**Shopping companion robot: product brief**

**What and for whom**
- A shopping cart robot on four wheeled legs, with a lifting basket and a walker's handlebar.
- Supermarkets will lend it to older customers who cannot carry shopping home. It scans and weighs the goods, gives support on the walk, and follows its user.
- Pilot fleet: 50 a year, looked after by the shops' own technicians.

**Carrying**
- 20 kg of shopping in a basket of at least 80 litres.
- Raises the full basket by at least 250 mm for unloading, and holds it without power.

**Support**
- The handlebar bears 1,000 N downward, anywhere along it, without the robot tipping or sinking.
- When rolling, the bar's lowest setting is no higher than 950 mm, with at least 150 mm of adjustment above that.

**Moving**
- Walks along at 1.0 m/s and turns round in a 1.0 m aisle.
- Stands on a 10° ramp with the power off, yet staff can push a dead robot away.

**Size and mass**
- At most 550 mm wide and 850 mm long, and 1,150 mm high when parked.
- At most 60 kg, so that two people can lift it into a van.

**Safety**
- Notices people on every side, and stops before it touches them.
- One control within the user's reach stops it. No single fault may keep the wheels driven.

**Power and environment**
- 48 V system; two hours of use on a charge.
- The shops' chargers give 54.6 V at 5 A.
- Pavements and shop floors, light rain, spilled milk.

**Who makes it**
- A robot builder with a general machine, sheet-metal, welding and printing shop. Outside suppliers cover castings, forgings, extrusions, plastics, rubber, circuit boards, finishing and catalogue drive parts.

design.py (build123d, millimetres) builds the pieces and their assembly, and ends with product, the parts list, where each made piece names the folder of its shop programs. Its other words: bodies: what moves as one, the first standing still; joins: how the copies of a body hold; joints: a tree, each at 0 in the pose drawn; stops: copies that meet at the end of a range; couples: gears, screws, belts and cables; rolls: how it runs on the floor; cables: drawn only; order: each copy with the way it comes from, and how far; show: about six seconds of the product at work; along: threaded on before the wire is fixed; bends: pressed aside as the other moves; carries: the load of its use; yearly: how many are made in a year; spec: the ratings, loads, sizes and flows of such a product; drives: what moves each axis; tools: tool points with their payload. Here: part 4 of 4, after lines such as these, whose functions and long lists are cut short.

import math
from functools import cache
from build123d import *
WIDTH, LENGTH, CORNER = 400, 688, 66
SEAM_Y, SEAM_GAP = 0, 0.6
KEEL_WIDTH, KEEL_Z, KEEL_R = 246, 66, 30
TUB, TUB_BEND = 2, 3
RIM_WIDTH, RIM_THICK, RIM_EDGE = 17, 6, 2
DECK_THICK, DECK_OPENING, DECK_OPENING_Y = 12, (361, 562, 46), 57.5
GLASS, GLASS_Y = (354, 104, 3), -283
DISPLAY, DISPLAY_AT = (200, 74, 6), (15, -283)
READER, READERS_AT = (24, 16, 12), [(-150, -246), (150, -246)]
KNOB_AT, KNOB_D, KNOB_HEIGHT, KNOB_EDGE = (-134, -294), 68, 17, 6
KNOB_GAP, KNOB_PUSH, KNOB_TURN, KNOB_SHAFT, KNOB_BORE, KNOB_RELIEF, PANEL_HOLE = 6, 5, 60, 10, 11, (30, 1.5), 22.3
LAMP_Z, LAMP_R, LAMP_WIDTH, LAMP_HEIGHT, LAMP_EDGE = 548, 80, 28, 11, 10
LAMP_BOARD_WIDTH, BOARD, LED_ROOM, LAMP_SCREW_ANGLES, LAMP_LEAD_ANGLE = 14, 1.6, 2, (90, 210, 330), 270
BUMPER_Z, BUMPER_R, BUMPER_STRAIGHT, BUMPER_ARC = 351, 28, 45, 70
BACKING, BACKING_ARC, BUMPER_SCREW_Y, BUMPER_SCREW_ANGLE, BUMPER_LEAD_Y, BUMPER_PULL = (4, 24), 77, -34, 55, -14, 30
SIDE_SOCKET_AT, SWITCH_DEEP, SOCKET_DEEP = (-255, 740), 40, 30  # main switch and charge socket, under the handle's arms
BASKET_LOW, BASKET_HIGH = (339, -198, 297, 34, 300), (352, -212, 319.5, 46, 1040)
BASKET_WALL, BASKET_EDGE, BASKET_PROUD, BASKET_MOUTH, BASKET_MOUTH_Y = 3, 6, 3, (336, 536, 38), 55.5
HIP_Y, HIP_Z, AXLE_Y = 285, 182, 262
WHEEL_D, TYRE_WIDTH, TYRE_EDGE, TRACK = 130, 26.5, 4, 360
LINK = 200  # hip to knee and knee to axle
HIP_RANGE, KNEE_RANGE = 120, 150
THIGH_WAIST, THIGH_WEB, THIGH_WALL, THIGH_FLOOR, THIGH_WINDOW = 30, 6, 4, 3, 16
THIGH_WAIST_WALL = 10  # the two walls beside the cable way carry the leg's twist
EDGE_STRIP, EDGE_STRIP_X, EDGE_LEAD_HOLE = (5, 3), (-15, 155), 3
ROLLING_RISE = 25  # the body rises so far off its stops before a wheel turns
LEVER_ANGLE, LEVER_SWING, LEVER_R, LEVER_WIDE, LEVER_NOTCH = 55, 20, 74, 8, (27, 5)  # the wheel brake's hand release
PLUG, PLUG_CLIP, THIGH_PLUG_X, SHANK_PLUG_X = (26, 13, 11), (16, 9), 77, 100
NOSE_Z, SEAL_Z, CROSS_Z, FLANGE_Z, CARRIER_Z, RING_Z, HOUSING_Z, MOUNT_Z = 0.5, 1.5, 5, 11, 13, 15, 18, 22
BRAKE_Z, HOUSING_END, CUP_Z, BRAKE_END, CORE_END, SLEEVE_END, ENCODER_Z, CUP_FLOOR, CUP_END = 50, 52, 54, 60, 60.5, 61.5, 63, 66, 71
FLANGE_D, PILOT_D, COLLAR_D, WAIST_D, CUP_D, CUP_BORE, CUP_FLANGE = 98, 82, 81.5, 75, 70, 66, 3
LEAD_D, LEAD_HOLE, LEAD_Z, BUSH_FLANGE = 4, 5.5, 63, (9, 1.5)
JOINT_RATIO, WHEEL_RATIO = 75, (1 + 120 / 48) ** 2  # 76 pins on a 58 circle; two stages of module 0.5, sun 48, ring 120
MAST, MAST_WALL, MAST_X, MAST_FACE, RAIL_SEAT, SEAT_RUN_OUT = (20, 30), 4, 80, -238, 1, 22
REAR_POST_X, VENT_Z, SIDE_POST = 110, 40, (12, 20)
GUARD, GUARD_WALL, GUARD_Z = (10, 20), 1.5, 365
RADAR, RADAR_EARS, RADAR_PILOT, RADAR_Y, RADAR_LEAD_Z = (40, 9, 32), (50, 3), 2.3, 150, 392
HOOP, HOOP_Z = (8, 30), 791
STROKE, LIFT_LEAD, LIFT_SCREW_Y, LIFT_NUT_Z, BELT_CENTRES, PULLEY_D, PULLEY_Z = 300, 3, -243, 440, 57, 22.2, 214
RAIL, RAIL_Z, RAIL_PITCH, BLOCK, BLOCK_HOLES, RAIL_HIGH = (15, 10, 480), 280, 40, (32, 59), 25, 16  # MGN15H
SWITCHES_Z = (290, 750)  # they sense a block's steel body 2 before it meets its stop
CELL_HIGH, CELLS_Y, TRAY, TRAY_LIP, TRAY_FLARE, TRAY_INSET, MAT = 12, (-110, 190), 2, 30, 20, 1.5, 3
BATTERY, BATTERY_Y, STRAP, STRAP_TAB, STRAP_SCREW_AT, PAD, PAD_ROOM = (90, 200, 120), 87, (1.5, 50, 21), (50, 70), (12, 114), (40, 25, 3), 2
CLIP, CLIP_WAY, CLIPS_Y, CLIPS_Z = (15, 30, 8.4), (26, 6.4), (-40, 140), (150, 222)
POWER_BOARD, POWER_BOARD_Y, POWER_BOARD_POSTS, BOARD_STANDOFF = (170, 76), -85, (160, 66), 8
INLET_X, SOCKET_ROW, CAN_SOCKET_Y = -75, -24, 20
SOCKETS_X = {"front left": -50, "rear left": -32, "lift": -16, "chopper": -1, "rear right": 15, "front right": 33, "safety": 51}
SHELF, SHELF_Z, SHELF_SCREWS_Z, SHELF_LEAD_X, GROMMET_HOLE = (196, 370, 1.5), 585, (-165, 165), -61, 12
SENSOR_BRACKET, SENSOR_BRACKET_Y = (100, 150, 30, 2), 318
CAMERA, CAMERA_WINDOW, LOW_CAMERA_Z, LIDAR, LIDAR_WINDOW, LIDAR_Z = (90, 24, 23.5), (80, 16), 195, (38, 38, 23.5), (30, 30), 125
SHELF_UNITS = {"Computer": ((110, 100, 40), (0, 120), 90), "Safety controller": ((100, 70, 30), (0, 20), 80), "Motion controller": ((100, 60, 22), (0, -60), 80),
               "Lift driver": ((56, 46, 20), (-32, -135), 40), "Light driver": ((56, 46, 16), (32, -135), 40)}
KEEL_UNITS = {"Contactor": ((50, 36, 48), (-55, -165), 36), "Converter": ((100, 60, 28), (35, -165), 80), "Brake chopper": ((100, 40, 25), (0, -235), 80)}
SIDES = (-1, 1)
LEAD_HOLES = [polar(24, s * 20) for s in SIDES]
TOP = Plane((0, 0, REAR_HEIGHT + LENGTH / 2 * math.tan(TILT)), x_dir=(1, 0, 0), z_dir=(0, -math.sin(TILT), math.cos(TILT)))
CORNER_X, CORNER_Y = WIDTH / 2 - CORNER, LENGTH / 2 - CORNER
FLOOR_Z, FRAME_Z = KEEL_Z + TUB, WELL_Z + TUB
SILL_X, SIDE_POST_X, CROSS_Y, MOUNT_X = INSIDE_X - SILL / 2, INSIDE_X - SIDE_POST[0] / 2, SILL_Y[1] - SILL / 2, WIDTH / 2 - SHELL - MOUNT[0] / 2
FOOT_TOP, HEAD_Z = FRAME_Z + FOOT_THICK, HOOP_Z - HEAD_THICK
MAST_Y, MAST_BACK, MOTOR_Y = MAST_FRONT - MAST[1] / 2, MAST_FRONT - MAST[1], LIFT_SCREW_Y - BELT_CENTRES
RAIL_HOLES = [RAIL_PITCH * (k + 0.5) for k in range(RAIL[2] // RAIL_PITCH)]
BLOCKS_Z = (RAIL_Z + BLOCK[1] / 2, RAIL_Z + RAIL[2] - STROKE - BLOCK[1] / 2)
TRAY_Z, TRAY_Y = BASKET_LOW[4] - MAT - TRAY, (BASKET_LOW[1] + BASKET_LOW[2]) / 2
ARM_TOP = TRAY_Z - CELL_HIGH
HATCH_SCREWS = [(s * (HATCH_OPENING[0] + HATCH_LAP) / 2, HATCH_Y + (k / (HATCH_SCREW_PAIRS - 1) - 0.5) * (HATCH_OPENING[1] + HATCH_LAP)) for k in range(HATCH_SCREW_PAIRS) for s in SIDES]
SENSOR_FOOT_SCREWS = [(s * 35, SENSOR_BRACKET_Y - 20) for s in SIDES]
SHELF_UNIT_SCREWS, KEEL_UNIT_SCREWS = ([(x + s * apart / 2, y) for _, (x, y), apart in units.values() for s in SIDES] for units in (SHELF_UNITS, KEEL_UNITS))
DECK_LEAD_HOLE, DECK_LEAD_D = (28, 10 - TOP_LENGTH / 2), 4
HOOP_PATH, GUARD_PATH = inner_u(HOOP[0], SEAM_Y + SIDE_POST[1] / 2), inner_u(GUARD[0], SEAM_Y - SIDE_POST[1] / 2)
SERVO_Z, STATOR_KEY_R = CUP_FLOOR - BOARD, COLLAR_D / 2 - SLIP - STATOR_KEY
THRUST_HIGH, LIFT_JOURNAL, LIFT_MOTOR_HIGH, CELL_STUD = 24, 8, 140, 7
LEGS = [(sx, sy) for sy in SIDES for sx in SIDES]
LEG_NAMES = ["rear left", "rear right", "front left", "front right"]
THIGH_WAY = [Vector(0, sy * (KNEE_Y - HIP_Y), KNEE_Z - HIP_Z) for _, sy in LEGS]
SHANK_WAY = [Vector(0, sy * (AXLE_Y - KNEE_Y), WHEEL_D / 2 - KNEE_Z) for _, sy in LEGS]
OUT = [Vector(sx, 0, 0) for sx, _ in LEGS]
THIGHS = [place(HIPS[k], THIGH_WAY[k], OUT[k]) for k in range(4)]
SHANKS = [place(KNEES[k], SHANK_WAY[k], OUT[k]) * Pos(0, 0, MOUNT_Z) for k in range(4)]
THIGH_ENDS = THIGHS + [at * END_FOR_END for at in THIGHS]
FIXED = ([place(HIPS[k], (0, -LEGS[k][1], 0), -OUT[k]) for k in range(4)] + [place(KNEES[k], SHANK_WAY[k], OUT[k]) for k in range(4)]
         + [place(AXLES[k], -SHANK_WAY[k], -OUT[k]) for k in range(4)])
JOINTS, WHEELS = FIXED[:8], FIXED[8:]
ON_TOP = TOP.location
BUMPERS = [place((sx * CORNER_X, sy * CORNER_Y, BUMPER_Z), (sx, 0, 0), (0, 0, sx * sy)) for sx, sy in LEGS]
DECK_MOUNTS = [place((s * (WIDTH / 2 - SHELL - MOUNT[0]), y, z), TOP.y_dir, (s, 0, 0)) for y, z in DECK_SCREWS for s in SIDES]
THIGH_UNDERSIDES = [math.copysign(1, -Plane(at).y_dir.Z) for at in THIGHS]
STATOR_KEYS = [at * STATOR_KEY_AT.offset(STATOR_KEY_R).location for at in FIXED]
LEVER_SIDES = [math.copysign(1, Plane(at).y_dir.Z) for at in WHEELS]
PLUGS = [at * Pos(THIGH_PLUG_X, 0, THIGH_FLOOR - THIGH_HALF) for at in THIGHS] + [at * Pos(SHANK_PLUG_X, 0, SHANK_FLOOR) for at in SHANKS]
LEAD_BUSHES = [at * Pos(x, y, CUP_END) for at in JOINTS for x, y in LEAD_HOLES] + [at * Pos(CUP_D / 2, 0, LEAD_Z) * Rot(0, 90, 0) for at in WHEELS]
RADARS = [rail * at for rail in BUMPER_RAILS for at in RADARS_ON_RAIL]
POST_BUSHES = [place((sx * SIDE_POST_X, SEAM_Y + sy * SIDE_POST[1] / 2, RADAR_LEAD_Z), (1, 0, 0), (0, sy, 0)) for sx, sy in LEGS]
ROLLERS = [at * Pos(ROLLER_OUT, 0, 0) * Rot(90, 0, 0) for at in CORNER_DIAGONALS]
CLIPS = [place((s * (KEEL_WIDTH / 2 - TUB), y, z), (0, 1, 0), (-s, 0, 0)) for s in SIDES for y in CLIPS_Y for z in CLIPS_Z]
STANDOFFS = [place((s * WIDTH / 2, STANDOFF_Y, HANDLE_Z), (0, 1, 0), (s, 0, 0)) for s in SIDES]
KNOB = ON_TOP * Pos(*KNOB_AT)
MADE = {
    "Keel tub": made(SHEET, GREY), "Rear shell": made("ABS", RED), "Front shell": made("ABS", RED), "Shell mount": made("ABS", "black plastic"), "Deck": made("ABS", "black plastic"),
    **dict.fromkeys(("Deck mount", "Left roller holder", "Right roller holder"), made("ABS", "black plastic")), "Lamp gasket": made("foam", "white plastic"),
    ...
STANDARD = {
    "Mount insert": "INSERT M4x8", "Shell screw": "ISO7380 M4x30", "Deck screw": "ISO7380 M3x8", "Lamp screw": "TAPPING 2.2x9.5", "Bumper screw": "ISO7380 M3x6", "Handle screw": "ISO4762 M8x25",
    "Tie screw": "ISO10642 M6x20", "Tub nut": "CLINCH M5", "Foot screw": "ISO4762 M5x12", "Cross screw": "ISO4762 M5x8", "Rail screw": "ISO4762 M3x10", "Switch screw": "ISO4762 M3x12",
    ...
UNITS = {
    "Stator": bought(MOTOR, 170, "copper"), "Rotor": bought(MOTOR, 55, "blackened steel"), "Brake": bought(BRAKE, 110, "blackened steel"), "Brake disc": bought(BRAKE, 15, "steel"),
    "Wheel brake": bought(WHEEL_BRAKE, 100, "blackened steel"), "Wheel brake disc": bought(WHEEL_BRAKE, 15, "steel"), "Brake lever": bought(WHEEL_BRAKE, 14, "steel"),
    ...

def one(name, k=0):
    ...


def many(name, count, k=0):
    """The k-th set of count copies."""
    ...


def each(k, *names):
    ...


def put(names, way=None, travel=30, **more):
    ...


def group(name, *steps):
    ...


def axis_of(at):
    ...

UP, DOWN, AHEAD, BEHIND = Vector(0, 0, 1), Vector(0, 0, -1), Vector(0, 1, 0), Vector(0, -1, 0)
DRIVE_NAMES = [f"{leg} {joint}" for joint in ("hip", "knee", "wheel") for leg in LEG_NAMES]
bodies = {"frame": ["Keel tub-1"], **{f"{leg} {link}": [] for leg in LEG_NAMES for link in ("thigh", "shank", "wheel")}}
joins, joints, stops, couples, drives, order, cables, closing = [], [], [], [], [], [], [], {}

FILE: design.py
# The twelve drives: what stands, what turns with the output, and the rotor. What is glued in them is set with retaining compound.
for i, name in enumerate(DRIVE_NAMES):
    k, is_wheel, leg = i % 4, i >= 8, LEG_NAMES[i % 4]
    back, kind, j = axis_of(FIXED[i]), "Wheel" if is_wheel else "Joint", k if is_wheel else i
    housing, sleeve, cup, ring_gear, carrier, sun = *each(i, "Drive housing", "Rotor sleeve"), *each(j, f"{kind} cup", f"{kind} ring gear", f"{kind} carrier", f"{kind} sun")
    shaft = one("Axle" if is_wheel else "Cable tube", j)
    front_bearing, back_bearing = (each(i + 12 * n, "Thin bearing inner", "Thin bearing outer") for n in (0, 1))
    cup_bearing = each(k + 4, "Axle bearing inner", "Axle bearing outer") if is_wheel else each(i + 24, "Thin bearing inner", "Thin bearing outer")
    main_bearing = each(k, "Axle bearing inner", "Axle bearing outer") if is_wheel else each(i, "Output bearing inner", "Output bearing outer")
    nose, seal = each(j, "Gear shield", "Axle seal") if is_wheel else each(i, "Joint nose", "Output seal")
    brake = each(k, "Wheel brake", "Wheel brake disc", "Brake lever") if is_wheel else each(i, "Brake", "Brake disc")
    bushes = [one("Lead bush", 2 * len(JOINTS) + k)] if is_wheel else many("Lead bush", 2, i)
    standing = [housing, cup, ring_gear, nose, seal, cup_bearing[1], main_bearing[1], brake[0], *bushes, *each(i, "Stator", "Stator key", "Cup dowel", "Servo drive", "Cup seal"),
                *many("Servo screw", 3, i), *many("Cup screw", 4, i), *many("Case screw", 2, i), *many("Mount screw", 6, i)]
    turning = [shaft, carrier, front_bearing[0], back_bearing[0], cup_bearing[0], main_bearing[0], one("Output encoder ring", i)]
    if is_wheel:
        standing += [one("Axle seal", k + 4)]
        turning += [*each(k, "Outer wheel", "Inner wheel", "Axle circlip"), *[part for n in (k, k + 4) for part in each(n, "Tyre", "Seal race", "Wheel washer", "Wheel screw")]]
        joins += [[one("Axle seal", k + 4), cup, "press"], [main_bearing[0], shaft, "press"], [one("Tyre", k), one("Outer wheel", k), "glue"], [one("Tyre", k + 4), one("Inner wheel", k), "glue"],
                  *[[one("Seal race", n), shaft, "glue"] for n in (k, k + 4)], [one("Axle circlip", k), shaft, "snap"]]
    else:
        turning += [*each(i, "Output hub", "Thigh cover"), *many("Hub screw", 2, i), *many("Output screw", 6, i), *many("Thigh cover screw", 3, i)]
        joins += [[shaft, carrier, "glue"], [main_bearing[0], one("Output hub", i), "press"]]
    output = f"{leg} {'wheel' if is_wheel else 'thigh'}"
    bodies["frame" if i < 4 else f"{leg} shank"] += standing
    bodies[output] += turning
    bodies[f"{name} rotor"] = [sleeve, sun, front_bearing[1], back_bearing[1], brake[1], *each(i, "Rotor", "Rotor spacer", "Motor encoder ring")]
    joins += [[one("Stator", i), housing, "glue"], [one("Rotor", i), sleeve, "glue"], [one("Motor encoder ring", i), sleeve, "glue"], [sun, sleeve, "glue"], [seal, nose, "press"],
              *[[pin, housing, "press"] for pin in each(i, "Stator key", "Cup dowel")], [main_bearing[1], nose, "press"], [cup_bearing[1], cup, "press"], *[[bush, cup, "glue"] for bush in bushes], [one("Output encoder ring", i), shaft, "glue"],
              *[[b[1], sleeve, "press"] for b in (front_bearing, back_bearing)], *[[b[0], shaft, "press"] for b in (front_bearing, back_bearing, cup_bearing)]]

    # A positive angle unfolds a hip or a knee, and rolls a wheel forward; each joint of a leg has its whole range once the other has left the fold. The rotor runs on the output's shaft.
    axis = [-1, 0, 0] if is_wheel else [LEGS[k][1] * (1 if i < 4 else -1), 0, 0]
    at, ratio = list(FIXED[i].position), WHEEL_RATIO if is_wheel else JOINT_RATIO
    on, moves = (("frame", f"{leg} thigh"), (f"{leg} thigh", f"{leg} shank"), (f"{leg} shank", f"{leg} wheel"))[i // 4]
    limits = ({"range": [0, HIP_RANGE], "after": {f"{leg} knee": 60}}, {"range": [0, KNEE_RANGE], "after": {f"{leg} hip": 45}}, {})[i // 4]
    joints += [{"name": name, "type": "hinge", "on": on, "moves": moves, "at": at, "axis": axis, **limits},
               {"name": f"{name} rotor", "type": "hinge", "on": output, "moves": f"{name} rotor", "at": at, "axis": axis}]
    # A cycloidal reducer's output turns against its input, a planetary one's with it. A knee moves its reducer's ring.
    couples += [{"follows": f"{name} rotor", "drive": name, "ratio": (-ratio - 1, ratio + 1, ratio - 1)[i // 4], "between": [sun, ring_gear if i // 4 == 1 else carrier], "unit": True}]
    rated, peak, speed = ((39, 100, 90), (39, 100, 120), (7.4, 20, 972))[i // 4]
    drives += [{"joint": name, "by": each(i, "Stator", "Rotor"), "rated": rated, "peak": peak, "speed": speed, "brake": True}]
    if i // 4 == 1:
        stops += [{"joint": name, "at": 0, "between": each(k, "Fold stop", "Thigh")}]
    if is_wheel:
        bodies[f"{leg} brake lever"] = [brake[2]]
        joints += [{"name": f"{leg} brake lever", "type": "hinge", "on": f"{leg} shank", "moves": f"{leg} brake lever", "at": at, "axis": list(back * LEVER_SIDES[k]), "range": [0, LEVER_SWING],
                    "holds_by": [brake[0], brake[2]]}]

    front_steps = [put(nose), put(seal, back), put(main_bearing, back)] + ([] if is_wheel else [put(one("Output hub", i), -back)])
    cup_steps = [put(cup), put(bushes, -SHANK_WAY[k] if is_wheel else back, 8), *([put(one("Axle seal", k + 4), -back)] if is_wheel else []), put(cup_bearing, -back),
                 put(one("Servo drive", i), -back), put(many("Servo screw", 3, i), -back), put(one("Cup seal", i), -back)]
    # A wheel's drive is closed once it is in its shank, whose bore the brake's lever would not pass.
    closing[name] = [put(brake, back, 50), put(one("Motor encoder ring", i), back, 40), put(one("Output encoder ring", i), back, 40), *([put(one("Axle circlip", k), back, 40)] if is_wheel else []),
                     put(f"@{name} cup", back, 50), put(many("Cup screw", 4, i), back)]
    order += [group(f"{name} rotor", put(sleeve), put(one("Rotor", i), back), put(back_bearing, -back, 40), put(one("Rotor spacer", i), -back, 40), put(front_bearing, -back)),
              group(f"{name} housing", put(housing), put(one("Stator key", i), axis_of(STATOR_KEYS[i])), put(one("Cup dowel", i), back), put(one("Stator", i), -back, 50)),
              group(f"{name} nose", *front_steps), group(f"{name} cup", *cup_steps),
              group(name, put([ring_gear, carrier, sun]), put(shaft, back, 60), put(f"@{name} rotor", back, 70), put(f"@{name} housing", back, 80), put(f"@{name} nose", -back, 40),
                    put(many("Case screw", 2, i) + ([] if is_wheel else many("Hub screw", 2, i)), -back), *([] if is_wheel else closing[name]))]

# Keel
order += [put("Keel tub-1"), put(many("Tub nut", 4), DOWN), put(many("Foot nut", 4), DOWN), put(many("Board standoff", 5), DOWN), put(many("Leg buffer", 4), DOWN),
          put(many("Cable clip", 4), OUT[1]), put(many("Cable clip", 4, 1), OUT[0]), put([*each(0, *KEEL_UNITS), "Power board-1"], UP, 250), put(many("Power board screw", 5), UP)]
for k in range(2):
    order += [group(f"hip cradle {k + 1}", put(one("Hip bracket", 2 * k)), put(many("Hip tie", 2, k), OUT[1]), put(many("Tie screw", 2, 2 * k), OUT[0]), put(one("Hip bracket", 2 * k + 1), OUT[1]),
                    put(many("Tie screw", 2, 2 * k + 1), OUT[1])), put(f"@hip cradle {k + 1}", UP, 200)]
for k, leg in enumerate(LEG_NAMES):
    order += [put(f"@{leg} hip", OUT[k], 90), put(many("Mount screw", 6, k), OUT[k])]
order += [group("sensors", put("Sensor bracket-1"), put(many("Foot nut", 2, 2), UP), put(["Depth camera-1", "Lidar-1"], AHEAD), put(many("Sensor screw", 4), BEHIND)),
          put("@sensors", AHEAD, 80), put(many("Keel screw", len(SENSOR_FOOT_SCREWS + KEEL_UNIT_SCREWS)), DOWN),
          group("roof", put("Drip tray-1"), put(many("Hatch standoff", len(HATCH_SCREWS)), DOWN)), put("@roof", UP)]
joins += [[part, "Keel tub-1", "press"] for part in many("Tub nut", 4) + many("Foot nut", 4) + many("Board standoff", 5)]
joins += [[part, "Drip tray-1", "press"] for part in many("Hatch standoff", len(HATCH_SCREWS))] + [[nut, "Sensor bracket-1", "press"] for nut in many("Foot nut", 2, 2)]
joins += [["Hatch gasket-1", "Battery hatch-1", "glue"]]
joins += [[part, "Keel tub-1", "glue"] for part in (*many("Cable clip", len(CLIPS)), *many("Leg buffer", 4), "Drip tray-1")] + [[pad, "Battery strap-1", "glue"] for pad in many("Battery pad", 2)]

# Frame and lift; frame, posts' plugs, carrier and handle are TIG welded. Two gauge bars stand for the mast posts in the frame's jig.
# The posts' screws are drawn last, the lower with the carrier run down and the upper with it run up, so that the rails lie parallel and the basket stands in the middle of the deck.
for k in range(2):
    joins += [[*pair, "weld"] for pair in ((one("Sill", k), "Foot plate-1"), (one("Sill", k), "Cross tube-1"), each(k, "Side post", "Sill"), (one("Side post", k), "Hoop-1"), (one("Carrier arm", k), "Carrier plate-1"),
                                           (one("Handle cap", k), "Handle-1"), (one("Rear post", k), "Bumper rail-1"), *[(one("Side post", k), guard) for guard in many("Bumper rail", 2)],
                                           *[(one("Rear post", k), plate) for plate in ("Foot plate-1", "Head plate-1")], *[(one("Post plug", n), one("Mast post", k)) for n in (k, k + 2)])]
    order += [group(f"mast post {k + 1}", put(one("Mast post", k)), put(one("Post plug", k), DOWN), put(one("Post plug", k + 2), UP))]
joins += [["Hoop-1", "Head plate-1", "weld"], *[["Handle block-1", part, "weld"] for part in ("Hoop-1", "Head plate-1")],
          *[[standoff, "Handle-1", "weld"] for standoff in (*many("Handle standoff", 2), "Handle pin-1")], ["Tray mat-1", "Weigh tray-1", "glue"], ["Basket-1", "Tray mat-1", "rests"],
          *[[*each(n, "Lift buffer", "Lift stop"), "glue"] for n in range(4)], *[[one("Lead bush", len(LEAD_BUSHES) + n), one("Side post", n % 2), "glue"] for n in range(len(POST_BUSHES))],
          ["Thrust sleeve-1", "Lift screw-1", "press"]]  # the unit's lock nut draws its inner rings against the screw's shoulder
order += [group("carrier", put("Carrier plate-1"), put(many("Carrier arm", 2), AHEAD), put(many("Load cell", 4), UP), put(many("Cell nut", 4), DOWN, 40)),
          group("belt drive", put(many("Pulley", 2)), put("Belt-1", in_place="wound")),  # an endless belt, laid round both pulleys before they go on
          group("shelf", put("Electronics shelf-1"), put("Grommet-1", BEHIND), put([one(name) for name in SHELF_UNITS], BEHIND), put(many("Unit screw", 10), AHEAD)),
          group("frame", put("Foot plate-1"), put(many("Sill", 2), UP), put("Cross tube-1", UP), put(many("Rear post", 2) + many("Side post", 2), UP), put("Head plate-1", UP), put("Hoop-1", UP),
                put("Handle block-1", UP), put("Bumper rail-1", BEHIND, 400), put("Bumper rail-2", AHEAD, 400),
                *[put(f"@mast post {k + 1}", path=[[0, 60, 0], [0, 0, 600]]) for k in range(2)],
                *[put(many(part, 2, k), way) for k, way in enumerate((DOWN, UP)) for part in ("Post washer", "Post screw")],
                put(many("Rail", 2), AHEAD), put(many("Rail screw", 2 * len(RAIL_HOLES)), AHEAD), put(many("Rail block", 4), UP, 500),
                put(many("Lift stop", 4), AHEAD), put(many("Lift stop screw", 4), BEHIND, 40), put(many("Lift buffer", 4), AHEAD),
                put(many("Limit switch", 2), OUT[1]), put(many("Switch screw", 4), OUT[1]), put(["Thrust housing-1", "Thrust sleeve-1"], UP), put(many("Thrust screw", 4), UP),
                put(["Lift screw-1", "Lift nut-1"], path=[[0, 0, 60], [0, 60, 0]]), put("Top bush-1", UP), put(many("Bush screw", 2), UP), put(["Lift motor-1", "Lift motor shaft-1"], path=[[0, 0, 170], [0, -80, 0]]),
                put(many("Motor washer", 4), DOWN), put(many("Motor screw", 4), DOWN), put("@belt drive", DOWN), put(many("Pulley screw", 2), OUT[1], 12),
                put("@carrier", path=[[0, 12, 0], [0, 0, 700]]), put(many("Block screw", 16) + many("Nut screw", 4), AHEAD), put("@shelf", BEHIND, 100), put(many("Shelf screw", 4), BEHIND),
                *[put(one("Lead bush", len(LEAD_BUSHES) + n), path=[list(axis_of(at) * 8), list(OUT[n] * 30)]) for n, at in enumerate(POST_BUSHES)],
                *[put(part, path=[[0, 0, 30], list(Plane(at).y_dir * -60)]) for n, at in enumerate(RADARS) for part in (one("Radar", n), many("Radar screw", 2, n))]),
          put("@frame", UP, 100), put(many("Foot screw", 2) + many("Cross screw", 2), UP),
          group("strap", put("Battery strap-1"), put(many("Battery pad", 2), DOWN)), put("Battery-1", UP, 800), put("@strap", UP, 800), put(many("Strap screw", 4), UP),
          group("hatch", put("Battery hatch-1"), put("Hatch gasket-1", DOWN)), put("@hatch", UP, 700), put(many("Hatch screw", len(HATCH_SCREWS)), UP),
          put("Weigh tray-1", UP, 700), put(many("Tray screw", 4), UP), put("Tray mat-1", UP, 700)]
bodies |= {"basket": [*each(0, "Carrier plate", "Lift nut", "Weigh tray", "Tray mat", "Basket"), *many("Carrier arm", 2), *many("Rail block", 4), *many("Block screw", 16), *many("Nut screw", 4),
                      *many("Load cell", 4), *many("Cell nut", 4), *many("Tray screw", 4)],
           "lift screw": each(0, "Lift screw", "Thrust sleeve", "Pulley", "Pulley screw"), "lift motor": ["Lift motor shaft-1", "Pulley-2", "Pulley screw-2"], "knob": ["Knob-1", "Knob plunger-1"]}
joints += [{"name": "lift", "type": "slide", "on": "frame", "moves": "basket", "at": [MAST_X, MAST_FACE + RAIL[1] / 2, BLOCKS_Z[0]], "axis": [0, 0, 1], "range": [0, STROKE]},
           {"name": "lift screw", "type": "hinge", "on": "frame", "moves": "lift screw", "at": [0, LIFT_SCREW_Y, FOOT_TOP], "axis": [0, 0, 1]},
           {"name": "lift motor", "type": "hinge", "on": "frame", "moves": "lift motor", "at": [0, MOTOR_Y, FOOT_TOP], "axis": [0, 0, 1]},
           {"name": "knob", "type": "turn-slide", "on": "frame", "moves": "knob", "at": list(KNOB.position), "axis": list(-TOP.z_dir), "range": {"slide": [0, KNOB_PUSH], "turn": [0, KNOB_TURN]},
            "holds_by": ["Knob switch-1", "Knob plunger-1"]}]
stops += [{"joint": "lift", "at": at, "between": each(n, "Rail block", "Lift buffer")} for n, at in enumerate((0, STROKE))]
couples += [{"follows": "lift screw", "drive": "lift", "ratio": -360 / LIFT_LEAD, "between": ["Lift screw-1", "Lift nut-1"], "unit": True},
            {"follows": "lift motor", "drive": "lift screw", "between": ["Pulley-2", "Pulley-1"], "belt": "Belt-1"}]
drives += [{"joint": "lift", "by": ["Lift motor-1", "Lift motor shaft-1"], "rated": 400, "peak": 600, "speed": 30, "brake": True}]

for k, (half, way) in enumerate((("Rear shell-1", BEHIND), ("Front shell-1", AHEAD))):
    order += [group(f"lamp {k + 1}", put(one("Lamp lens", k)), put(one("Lamp board", k), -way), put(one("Lamp gasket", k), -way))]
    steps = [put(half), put(f"@lamp {k + 1}", way), put(many("Lamp screw", 3, k), -way)]
    for n in range(4 * k, 4 * k + 4):
        order += [group(f"mount {n + 1}", put(one("Shell mount", n)), put(one("Mount insert", n), DOWN))]
        steps += [put(f"@mount {n + 1}", -OUT[n % 2])]
        joins += [[one("Shell mount", n), half, "glue"], [*each(n, "Mount insert", "Shell mount"), "press"]]
    for n in (2 * k, 2 * k + 1):
        corner = BUMPERS[n] * Rot(0, 0, BUMPER_SCREW_ANGLE) * Rot(0, 90, 0)
        order += [group(f"bumper {n + 1}", put(one("Bumper backing", n)), put(one("Contact strip", n), axis_of(corner)), put(one("Bumper", n), axis_of(BUMPERS[n] * Rot(0, 0, BUMPER_PULL) * Rot(0, 90, 0))))]
        steps += [put(f"@bumper {n + 1}", axis_of(corner)), put(one("Bumper screw", 2 * n), -OUT[n]), put(one("Bumper screw", 2 * n + 1), -axis_of(corner))]
        joins += [[*each(n, "Bumper", "Bumper backing"), "glue"], [*each(n, "Contact strip", "Bumper backing"), "glue"]]
    steps += [put("Depth camera-2", BEHIND)] if k else [put("Charge socket-1", OUT[0], 50), put("Panel nut-2", OUT[1], 40), put("Main switch-1", OUT[1], 50), put("Panel nut-3", OUT[0], 50)]
    order += [group(half[:-2], *steps), put(f"@{half[:-2]}", way, 400)]
for n in range(len(DECK_MOUNTS)):
    order += [group(f"deck mount {n + 1}", put(one("Deck mount", n)), put(one("Deck insert", n), OUT[n % 2]))]
    joins += [[one("Deck mount", n), "Deck-1", "glue"], [*each(n, "Deck insert", "Deck mount"), "press"]]
for n, side in enumerate(("Left", "Right")):
    holder, name = f"{side} roller holder-1", f"{side.lower()} guide roller"
    bodies[name] = [one("Guide roller", n)]
    joints += [{"name": name, "type": "hinge", "on": "frame", "moves": name, "at": list(ROLLERS[n].position), "axis": list(axis_of(ROLLERS[n]))}]
    order += [group(name, put(holder), put(each(n, "Roller hub", "Guide roller"), DOWN), put(one("Roller pin", n), axis_of(ROLLERS[n]), 40))]
    joins += [[holder, "Deck-1", "glue"], *[[one("Roller pin", n), part, "press"] for part in (holder, one("Roller hub", n))]]
joins += [["Brush strip-1", "Deck-1", "glue"], ["Depth camera-2", "Front shell-1", "glue"], ["LED strip-1", "Deck-1", "glue"], ["Rim diffuser-1", "Deck-1", "glue"], ["Glass tape-1", "Deck-1", "glue"], ["Knob-1", "Knob plunger-1", "press"],
          *[[part, "Glass panel-1", "glue"] for part in ("Glass tape-1", "Stop ring-1", "Display-1", *many("Barcode reader", 2))]]
order += [put(many("Shell screw", 8), DOWN, 40), *[put(one("Handle spacer", n), axis_of(at)) for n, at in enumerate(STANDOFFS)],
          group("handle", put("Handle-1"), put(many("Handle cap", 2), AHEAD), put("Handle pin-1", AHEAD), *[put(one("Handle standoff", n), -axis_of(at)) for n, at in enumerate(STANDOFFS)]),
          put("@handle", BEHIND, 400), put("Pin washer-1", AHEAD), put("Pin screw-1", AHEAD), *[put(part, -axis_of(at), 40) for n, at in enumerate(STANDOFFS) for part in each(n, "Handle washer", "Handle screw")],
          group("panel", put("Glass panel-1"), put("Glass tape-1", -TOP.z_dir), put(["Display-1", *many("Barcode reader", 2)], -TOP.z_dir), put("Stop ring-1", TOP.z_dir)),
          group("deck", put("Deck-1"), *[put(f"@deck mount {n + 1}", -TOP.z_dir) for n in range(len(DECK_MOUNTS))], put("LED strip-1", TOP.z_dir), put("Rim diffuser-1", TOP.z_dir), put("@panel", TOP.z_dir),
                put("@left guide roller", DOWN), put("@right guide roller", DOWN), put("Brush strip-1", in_place="wound"),  # laid round the opening off its roll
                put(["Knob switch-1", "Knob plunger-1"], TOP.z_dir, 60), put("Panel nut-1", -TOP.z_dir, 40), put("Knob-1", TOP.z_dir)), put("@deck", UP, 100),
          *[put(many("Deck screw", len(DECK_MOUNTS))[n::2], OUT[n]) for n in range(2)]]

# Legs, from the wheel upward
for k, leg in enumerate(LEG_NAMES):
    out, along = OUT[k], THIGH_WAY[k].normalized()
    bodies[f"{leg} thigh"] += each(k, "Thigh", "Sensing edge", "Drive plug")
    bodies[f"{leg} shank"] += [*each(k, "Shank", "Knee cover", "Fold stop", "Fold stop screw"), one("Drive plug", k + 4), *many("Knee cover screw", 4, k)]
    joins += [[*each(k, "Sensing edge", "Thigh"), "glue"], [*each(k, "Drive plug", "Thigh"), "glue"], [one("Drive plug", k + 4), one("Shank", k), "glue"]]
    order += [group(f"{leg} outer wheel", put(one("Outer wheel", k)), put(one("Tyre", k), out)), group(f"{leg} inner wheel", put(one("Inner wheel", k)), put(one("Tyre", k + 4), -out)),
              group(f"{leg} thigh", put(one("Thigh", k)), put(one("Sensing edge", k), DOWN), put(one("Drive plug", k), out)),
              group(f"{leg} leg", put(one("Shank", k)), put(f"@{leg} wheel", out, 90), put(many("Mount screw", 6, k + 8), out), *closing[f"{leg} wheel"],
                    put(f"@{leg} knee", -out, 90), put(many("Mount screw", 6, k + 4), -out), put(one("Drive plug", k + 4), out), put(one("Seal race", k), out), put(one("Seal race", k + 4), -out),
                    put(f"@{leg} outer wheel", out, 40), put(one("Wheel washer", k), out), put(one("Wheel screw", k), out),
                    put(f"@{leg} inner wheel", -out, 50), put(one("Wheel washer", k + 4), -out), put(one("Wheel screw", k + 4), -out),
                    put(one("Fold stop", k), -out), put(one("Fold stop screw", k), out), put(f"@{leg} thigh", -out), put(many("Output screw", 6, k + 4), -out), put(one("Thigh cover", k + 4), -out),
                    put(many("Thigh cover screw", 3, k + 4), -out), put(one("Knee cover", k), out, 50), put(many("Knee cover screw", 4, k), out, 40)),
              put(f"@{leg} leg", out, 120), put(many("Output screw", 6, k), out, 40),
              put(one("Thigh cover", k), path=[list(out * 1.5), list(along * -20 + UP * 7), list(along * -240)]), put(many("Thigh cover screw", 3, k), out)]
order += [put("Basket-1", UP, 800)]

# Electrics
#   48 V, 30 A peak: battery's main fuse > contactor > power board, and a black lead back. A 7.5 A fuse for each leg feeds its three servo drives, a 4 A fuse the lift driver. All fuses are 58 V types.
#     The chopper, on a 7.5 A fuse, burns what a full or cold pack refuses of the braking energy; the keel's floor is its heat sink.
#   48 V, 3 A: battery's auxiliary fuse > main switch > converter. Switched off, the contactor and all brakes drop; after a stop, computer and lights stay on. Four levers free the wheels by hand.
#   54.6 V, 5 A: charge socket > battery's 7.5 A charging fuse and protection board.
#   24 V, 3.8 A: converter > safety and motion controllers. The safety controller feeds the radars, and holds the contactor's coil and, by its own lead to the power board,
#     the brake line (2 A) and the torque-off line. Contactor and torque-off are the two channels of a stop.
#   12 V, 4 A: converter > computer and light driver > rim strip and both lamps.
#   5 V, 3 A: computer's USB > display, two barcode readers, two cameras, lidar.
#   CAN: five lines without stubs, each terminated in the motion controller and in its last node: hip > knee > wheel of each leg, and lift driver > light driver.
#     A sixth runs from the safety controller through the six radars.
#   A leg's lead has 48 V and ground at 0.75 mm2, brake line, torque-off, guard loop and CAN. Each servo drive takes motor and brake on its sockets, and reads both encoders.
#   Guard loop, one a leg: safety controller > power board > hip > knee > wheel drive's socket > the brake lever's NC switch > 8k2 > ground. The thigh's sensing edge lies across it at the thigh's plug.
#     A latched lever or a broken core opens it, and all drives stay off. A pressed edge shorts it: the wheels stop, and the leg may only open.
#   The knob's two NC contacts and the four bumper strips reach the safety controller; load cells and limit switches reach the motion controller.
#   The lift driver runs the lift motor, its brake and its encoder. The basket only stands in its tray: if it catches on anything, the load cells change, and at 20 N the lift backs off.
#   The radars see all round, to within 70 of the shell. It slows for what lies in its way within 1.65 m, and the safety controller stops it at 0.45 m; from 1.1 m/s that takes 0.30 m.
#     Down ramps it keeps to 0.8 m/s, so that a slope of 10 degrees takes no more.
#     It backs and turns at 0.3 m/s, and stops 0.25 m from anything, 0.21 beyond handle and knees; that takes 0.045 m. It doesn't back while a walker stands behind it. The bumpers are the last resort.
#   The wheels run only with the body ROLLING_RISE or more off its stops, where a finger's 25 are free over the inner tyres.
#   The legs move only while it stands, and fold their last 30 degrees at 10 degrees a second.
def cable(d, *points, finish="black rubber"):
    """Points are (body, place, direction), or (place, direction) on the frame."""
    through = [p if len(p) == 3 else ("frame", *p) for p in points]
    cables.append({"d": d, "finish": finish, "through": [[body, list(Vector(at)), list(Vector(way).normalized())] for body, at, way in through]})


def spot(body, frame, at, way):
    plane = Plane(frame)
    return body, plane.from_local_coords(at), plane.from_local_coords(way) - plane.origin


def on_top(at, way):
    return spot("frame", ON_TOP, at, way)


def socket(name, way, x=0, z=0):
    """A socket of a unit on the shelf, in the face that a plug meets which goes that way."""
    (wide, high, deep), (x0, z0), _ = SHELF_UNITS[name]
    middle = Vector(x0 + x, MAST_BACK - SHELF[2] - deep / 2, SHELF_Z + z0 + z)
    return middle - Vector(way.X * wide, way.Y * deep, way.Z * high) / 2, way


def link(d, first, second, plug):
    """A loop between two sockets that face the same way, straight for the length of each plug."""
    (a, way), (b, _) = first, second
    cable(d, (a, -way), (a - way * plug, -way), (b - way * plug, way), (b, way))


def along_wall(side, band, slot, way):
    """Through the two clips of the lower or the upper band on a wall of the keel, clear of the battery."""
    x, z = side * (KEEL_WIDTH / 2 - TUB - CLIP[2] / 2), CLIPS_Z[band] + (slot - 2.5) * (LEAD_D + 0.2)
    return [((x, y, z), way) for y in (CLIPS_Y[0] - CLIP[0], CLIPS_Y[1] + CLIP[0])[::round(way.Y)]]


def from_board(name, high):
    """Up from a socket of the power board."""
    x, y = (0, CAN_SOCKET_Y) if name == "CAN" else (SOCKETS_X[name], SOCKET_ROW)
    return [((x, POWER_BOARD_Y + y, z), UP) for z in (SOCKET_TOP, high)]


def from_cup(body, drive, hole, way=1):
    """From the land of a joint's servo drive, through its board and a bush; with way -1, into it."""
    return [spot(body, drive, (*hole, z), (0, 0, way)) for z in (SERVO_Z - 1, BUSH_TOP)[::way]]


def through_joint(body, thigh, n, hole):
    """Out of the cup, round a loop into the drive's own tube, and out into the thigh."""
    x, y = hole
    return [*from_cup(body, FIXED[n], hole), spot(body, FIXED[n], (x / 2, y / 2, BUSH_TOP + 3 * LEAD_D), (-x, -y, 0)), spot(body, FIXED[n], (0, 0, BUSH_TOP), (0, 0, -1)),
            *[spot(thigh, THIGH_ENDS[n], at, way) for at, way in (((0, 0, -CARRIER_Z), UP), ((0, 0, 1), UP), ((12, 0, 13), RIGHT))]]


def at_plug(body, n, end, way, y=0):
    return spot(body, PLUGS[n], (end * PLUG[0] / 2, y, PLUG_CLIP[1] + PLUG[2] / 2), (way, 0, 0))


MAIN_D, SOCKET_TOP, RISER_Y, BUSH_TOP = 6, KEEL_Z + BOARD_STANDOFF + BOARD + 1, -324, CUP_END + BUSH_FLANGE[1]
RIGHT, LEFT = Vector(1, 0, 0), Vector(-1, 0, 0)
# A leg's leads run from drive to drive. Each joint has one, threaded through its tube on the bench before the plug goes on, so the leg and its drives come off at the plugs.
# It is of loose PTFE cores in a braided sleeve, laid in at the middle of the range and free from bush to plug: 350 degrees a metre either way.
for k, (sx, sy) in enumerate(LEGS):
    thigh, shank, knee = f"{LEG_NAMES[k]} thigh", f"{LEG_NAMES[k]} shank", FIXED[k + 4]
    upper, lower = LEAD_HOLES[::-sx * sy]
    way = from_board(LEG_NAMES[k], 125)
    way += [((sx * 85, -85, 155), (sx, 0.5, 0)), *along_wall(sx, 0, 3, AHEAD), ((sx * 85, 185, 180), (-sx, 0.5, 0.3)), ((sx * 45, 235, 190), AHEAD)] if sy > 0 else [((sx * 25, -170, 190), BEHIND), ((sx * 30, -235, 190), BEHIND)]
    cable(LEAD_D, *way, *from_cup("frame", FIXED[k], upper, -1))
    cable(LEAD_D, *through_joint("frame", thigh, k, lower), spot(thigh, THIGHS[k], (48, 4, 12), RIGHT), at_plug(thigh, k, -1, 1))
    cable(LEAD_D, *through_joint(shank, thigh, k + 4, LEAD_HOLES[0]), *[spot(thigh, THIGH_ENDS[k + 4], at, to) for at, to in (((50, -12, 12), RIGHT), ((82, 6, 0), (1, 0, -0.4)))], at_plug(thigh, k, 1, -1))
    side = THIGH_UNDERSIDES[k]
    cable(2, *[spot(thigh, THIGHS[k], (LINK / 2, side * y, EDGE_STRIP[0] / 2), (0, -side, 0)) for y in (THIGH_WAIST, THIGH_WAIST - THIGH_WAIST_WALL - 2)], at_plug(thigh, k, 1, -1, side * 4.5))
    x, y = LEAD_HOLES[1]
    cable(LEAD_D, *from_cup(shank, knee, (x, y)), spot(shank, knee, (x + 3 * LEAD_D, y, BUSH_TOP + 3 * LEAD_D), RIGHT), spot(shank, knee, (52, 5, 68), (0.5, 0, -1)), at_plug(shank, k + 4, -1, 1))
    cable(LEAD_D, at_plug(shank, k + 4, 1, 1), spot(shank, SHANKS[k], (142, 0, 12), RIGHT),
          *[spot(shank, WHEELS[k], at, to) for at, to in (((46.2, 0, 47), UP), ((47, 0, 53), UP), ((CUP_D / 2 + BUSH_FLANGE[1], 0, LEAD_Z), LEFT), ((CUP_BORE / 2 - 1, 0, LEAD_Z), LEFT))])

BATTERY_REAR, BATTERY_LEADS_Z = BATTERY_Y - BATTERY[1] / 2, FLOOR_Z + BATTERY[2] - 12
CONTACTOR_TOP, CONVERTER_TOP, CHOPPER_TOP = (FLOOR_Z + size[2] for size, _, _ in KEEL_UNITS.values())
cable(MAIN_D, ((-33, BATTERY_REAR, BATTERY_LEADS_Z - 10), BEHIND), ((-42, -125, 165), BEHIND), ((-44, -165, CONTACTOR_TOP), DOWN), finish="red rubber")
cable(MAIN_D, ((-68, -165, CONTACTOR_TOP), UP), ((-72, -128, 150), AHEAD), ((INLET_X, POWER_BOARD_Y - 3.6, 110), DOWN), ((INLET_X, POWER_BOARD_Y - 3.6, SOCKET_TOP), DOWN), finish="red rubber")
cable(MAIN_D, ((-33, BATTERY_REAR, BATTERY_LEADS_Z - 20), BEHIND), ((INLET_X, POWER_BOARD_Y + 3.6, 105), DOWN), ((INLET_X, POWER_BOARD_Y + 3.6, SOCKET_TOP), DOWN))
cable(LEAD_D, *from_board("chopper", 115), ((10, -165, 140), BEHIND), ((10, -230, CHOPPER_TOP), DOWN))


def riser(x):
    """From under the foot plate up behind the shelf."""
    return [((x, -262, 228), BEHIND), ((x, RISER_Y, 275), UP)]


def from_keel(x):
    return [((x, -220, 226), (0, -1, 0.2)), *riser(x)]


def along_keel(x, slot):
    return [*along_wall(math.copysign(1, x), 1, slot, BEHIND), ((x, -215, 233), BEHIND), *riser(x)]


def to_side_socket(x, deep, y=0):
    side = math.copysign(1, x)
    return [*from_keel(x), ((x, RISER_Y, 680), UP), ((side * 105, -286 + y, 732), (side, 1, 0.4)), ((side * (WIDTH / 2 - deep), SIDE_SOCKET_AT[0] + y, SIDE_SOCKET_AT[1]), (side, 0, 0))]


def behind_shelf(name, x, z=0, way=UP):
    """Up or down behind the units, and into the back of one by an angled plug."""
    at, _ = socket(name, AHEAD, x, z)
    return [(Vector(at.X, RISER_Y, at.Z) - way * 30, way), (at, AHEAD)]


def into_computer(x):
    return [((x, -296, HOOP_Z + 2), DOWN), socket("Computer", DOWN, x)]


cable(4, ((-33, BATTERY_REAR, BATTERY_LEADS_Z), BEHIND), ((-70, -110, 195), (-0.3, -1, 0.3)), *to_side_socket(-82, SOCKET_DEEP))
cable(4, ((33, BATTERY_REAR, BATTERY_LEADS_Z), BEHIND), ((75, -110, 195), (0.3, -1, 0.3)), *to_side_socket(81, SWITCH_DEEP, 4))
cable(4, ((78, -150, CONVERTER_TOP), UP), *to_side_socket(86, SWITCH_DEEP, -4))
for x, name, at in ((40, "Motion controller", 38), (45, "Light driver", 6), (50, "Computer", 42), (55, "Safety controller", 43)):
    cable(4, ((x, -180, CONVERTER_TOP), UP), ((x, -180, 180), UP), *from_keel(x), *behind_shelf(name, at))
cable(3, ((-56, -177, CONTACTOR_TOP), UP), ((-56, -177, 180), UP), *from_keel(-56), *behind_shelf("Safety controller", -43))
for d, x, start, name, at in ((4, -40, "lift", "Lift driver", -8), (5, -46, "CAN", "Motion controller", -40), (5, 60, "safety", "Safety controller", 18)):
    cable(d, *from_board(start, 170), *from_keel(x), *behind_shelf(name, at))
link(3, socket("Lift driver", AHEAD, 14, -14), socket("Light driver", AHEAD, -14, -14), 18)
cable(4, ((0, MOTOR_Y, FOOT_TOP + LIFT_MOTOR_HIGH), UP), socket("Lift driver", UP, 15))
link(3, socket("Motion controller", AHEAD, z=18), socket("Safety controller", AHEAD, z=-22), 18)
link(4, socket("Safety controller", LEFT, z=20), socket("Computer", LEFT, z=-35), 35)


def at_radar(n, end):
    return spot("frame", RADARS[n], (end * RADAR[0] / 2, 0, RADAR_LEAD_Z - GUARD_Z - GUARD[1] / 2), RIGHT)


# The radars' lead runs round above the bumper rails, from the rear radar to the right; it is threaded through the side posts' bushes before its plugs go on.
cable(LEAD_D, (at_radar(1, -1)[1], LEFT), ((-40, -GUARD_PATH[1], RADAR_LEAD_Z + 25), UP), ((-30, -GUARD_PATH[1], 520), UP), *behind_shelf("Safety controller", -18))
for n in range(1, len(RADARS)):
    start, end = at_radar(n, 1), at_radar((n + 1) % len(RADARS), -1)
    if start[2].dot(end[2]) > 0.5:
        between = [((math.copysign(SIDE_POST_X, end[1].X), SEAM_Y + s * end[2].Y * SIDE_POST[1], RADAR_LEAD_Z), end[2]) for s in SIDES]
    else:
        centre = Vector(math.copysign(CORNER_X, (start[1] + end[1]).X), math.copysign(CORNER_Y, end[1].Y), RADAR_LEAD_Z)
        between = [(centre - end[2] * GUARD_PATH[3], start[2]), (centre + start[2] * GUARD_PATH[3], end[2])]
    cable(LEAD_D, start, *between, end)
for slot, (x, z, at) in enumerate(((-61, LIDAR_Z, -20), (-66, LOW_CAMERA_Z, 0)), 1):
    cable(3.5, ((0, SENSOR_BRACKET_Y, z), BEHIND), ((-8, 295, max(z, 150) + 5), (0, -1, 0.8)), ((x + 20, 240, 226), (-0.5, -1, 0)), *along_keel(x, slot), *behind_shelf("Computer", -48, at))
cable(3.5, ((-30, 330, LAMP_Z - CAMERA[1] / 2), DOWN), ((-30, 328, 275), DOWN), ((-45, 280, 230), BEHIND), *along_keel(-71, 3), *behind_shelf("Computer", -48, 20))
cable(3, ((0, LENGTH / 2, LAMP_Z - LAMP_R), BEHIND), ((4, 328, LAMP_Z - LAMP_R - 30), DOWN), ((20, 328, 275), DOWN), ((50, 280, 232), BEHIND), *along_keel(66, 4), *behind_shelf("Light driver", 20))
cable(3, ((0, -LENGTH / 2, LAMP_Z - LAMP_R), AHEAD), socket("Light driver", AHEAD, -18, 10))
for k, (sx, sy) in enumerate(LEGS):
    y, x = sy * (CORNER_Y + BUMPER_LEAD_Y), 71 if sx > 0 else -76
    start = [((sx * (WIDTH / 2 + BACKING[0]), y, BUMPER_Z), (-sx, 0, 0)), ((sx * (WIDTH / 2 - 4), y, BUMPER_Z), (-sx, 0, 0)), ((sx * 187, y + sy * 12, BUMPER_Z - 2), (0, sy, -0.3))]
    if sy > 0:
        cable(2.5, *start, ((sx * 135, 322, 310), (-sx, 0, -0.7)), ((x, 320, 260), DOWN), ((x, 280, 234), BEHIND), *along_keel(x, 5), *behind_shelf("Safety controller", sx * 32, -20))
    else:
        cable(2.5, *start, ((sx * 165, -298, 350), (-sx, 0, 0.3)), ((sx * 140, -300, 380), (-sx, 0, 1.2)), ((sx * 84, -296, 440), UP), ((sx * 80, -296, 550), UP), socket("Safety controller", RIGHT * -sx, z=-20))
for z, side in zip(SWITCHES_Z, (-1, 1)):
    cable(3, ((MAST_X + 18, MAST_Y, z), RIGHT), ((113, -266, z - side * 18), (0, -1, -side)), ((118, -284, z - side * 60), (0, 0, -side)), ((112, -282, 525 + side * 60), (-0.3, 0, -side)), socket("Motion controller", LEFT, z=side * 10))
cable(3, on_top((*KNOB_AT, -42), (0, 0, -1)), ((-134, -270, 775), DOWN), ((-100, -284, 680), (1, 0, -1.5)), socket("Safety controller", RIGHT, z=20))
cable(3.5, on_top((*DISPLAY_AT, -GLASS[2] - DISPLAY[2]), (0, 0, -1)), *into_computer(15))
for s, at in zip(SIDES, READERS_AT):
    cable(3, on_top((*at, -GLASS[2] - READER[2]), (0, 0, -1)), ((s * 100, -262, 822), (-s, -0.5, -0.1)), *into_computer(s * 40))
cable(3, *[on_top((*DECK_LEAD_HOLE, -z), (0, 0, -1)) for z in (RIM_THICK, DECK_THICK)], ((DECK_LEAD_HOLE[0], -308, 806), (0, 0.6, -1)), ((DECK_LEAD_HOLE[0], -305, HEAD_Z), DOWN), ((DECK_LEAD_HOLE[0], RISER_Y, 750), DOWN),
      *behind_shelf("Light driver", -4, 12, DOWN))
for s in SIDES:
    inward = [("basket", (s * MAST_X, -165, ARM_TOP + 2), BEHIND), ("basket", (-40, -205, ARM_TOP + 4), (-s, -0.3, 0))]
    cable(2.5, ("basket", (s * MAST_X, CELLS_Y[1] - 10, ARM_TOP + 4), BEHIND), ("basket", (s * MAST_X, CELLS_Y[0] + 40, ARM_TOP + 2), BEHIND),
          ("basket", (s * (MAST_X + 14), CELLS_Y[0], ARM_TOP + 4), BEHIND), *inward)
    cable(2.5, ("basket", (s * MAST_X, CELLS_Y[0] - 10, ARM_TOP + 5), BEHIND), *inward)
cable(4, ("basket", (-40, -205, ARM_TOP + 4), BEHIND), ("basket", (-40, -222, ARM_TOP + 6), (0, -1, 0.3)), ("basket", (-40, -240, ARM_TOP + 40), UP), ((-54, -246, SHELF_Z - 30), UP),
      ((SHELF_LEAD_X, MAST_BACK, SHELF_Z), BEHIND), ((-68, -286, SHELF_Z - 30), DOWN), socket("Motion controller", RIGHT))


def stance(rise):
    """Hip and knee angles of all legs that raise the body by so much, each axle staying on its upright line."""
    def angles(drop):
        reach = math.hypot(HIP_Y - AXLE_Y, drop)
        half = math.degrees(math.asin(reach / 2 / LINK))
        return math.degrees(math.atan2(drop, HIP_Y - AXLE_Y)) + half, 2 * half
    hip, knee = (b - a for a, b in zip(angles(HIP_Z - WHEEL_D / 2), angles(HIP_Z - WHEEL_D / 2 + rise)))
    return {**{f"{leg} hip": round(hip, 1) for leg in LEG_NAMES}, **{f"{leg} knee": round(knee, 1) for leg in LEG_NAMES}}


product = {
    "name": "Shopping robot",
    "yearly": 50,
    "pieces": {**{name: {"folder": name.lower().replace(" ", "_"), **piece} for name, piece in MADE.items()}, **{name: {"bought": size} for name, size in STANDARD.items()}, **UNITS},
    "bodies": bodies,
    "joins": joins,
    "joints": joints,
    "stops": stops,
    "couples": couples,
    "drives": drives,
    "bends": [["Brush strip-1", "Basket-1"]],
    "rolls": {"along": [0, 1, 0], "wheels": [[f"{leg} wheel", one("Tyre", k)] for k, leg in enumerate(LEG_NAMES)]},
    "tools": [{"on": "Basket-1", "at": [0, TRAY_Y, BASKET_LOW[4] + BASKET_WALL], "payload_kg": 20}],
    "carries": [{"on": ["Basket-1"], "newtons": 200}],
    "cables": cables,
    "order": order,
    "show": [{"move": {"knob.turn": 60}, "seconds": 0.4}, {"light": True, "seconds": 0.3}, {"move": stance(ROLLING_RISE), "seconds": 0.4}, {"move": {"roll": 400}, "seconds": 1.2},
             {"move": stance(220), "seconds": 1.3}, {"move": {"lift": STROKE}, "seconds": 1.3}, {"move": {"lift": 0, **stance(0)}, "seconds": 1.5}],
    "spec": {"grams": 44500, "volts": 48, "loads": [{"on": "Handle-1", "newtons": 1000, "way": [0, 0, -1]}]},
}
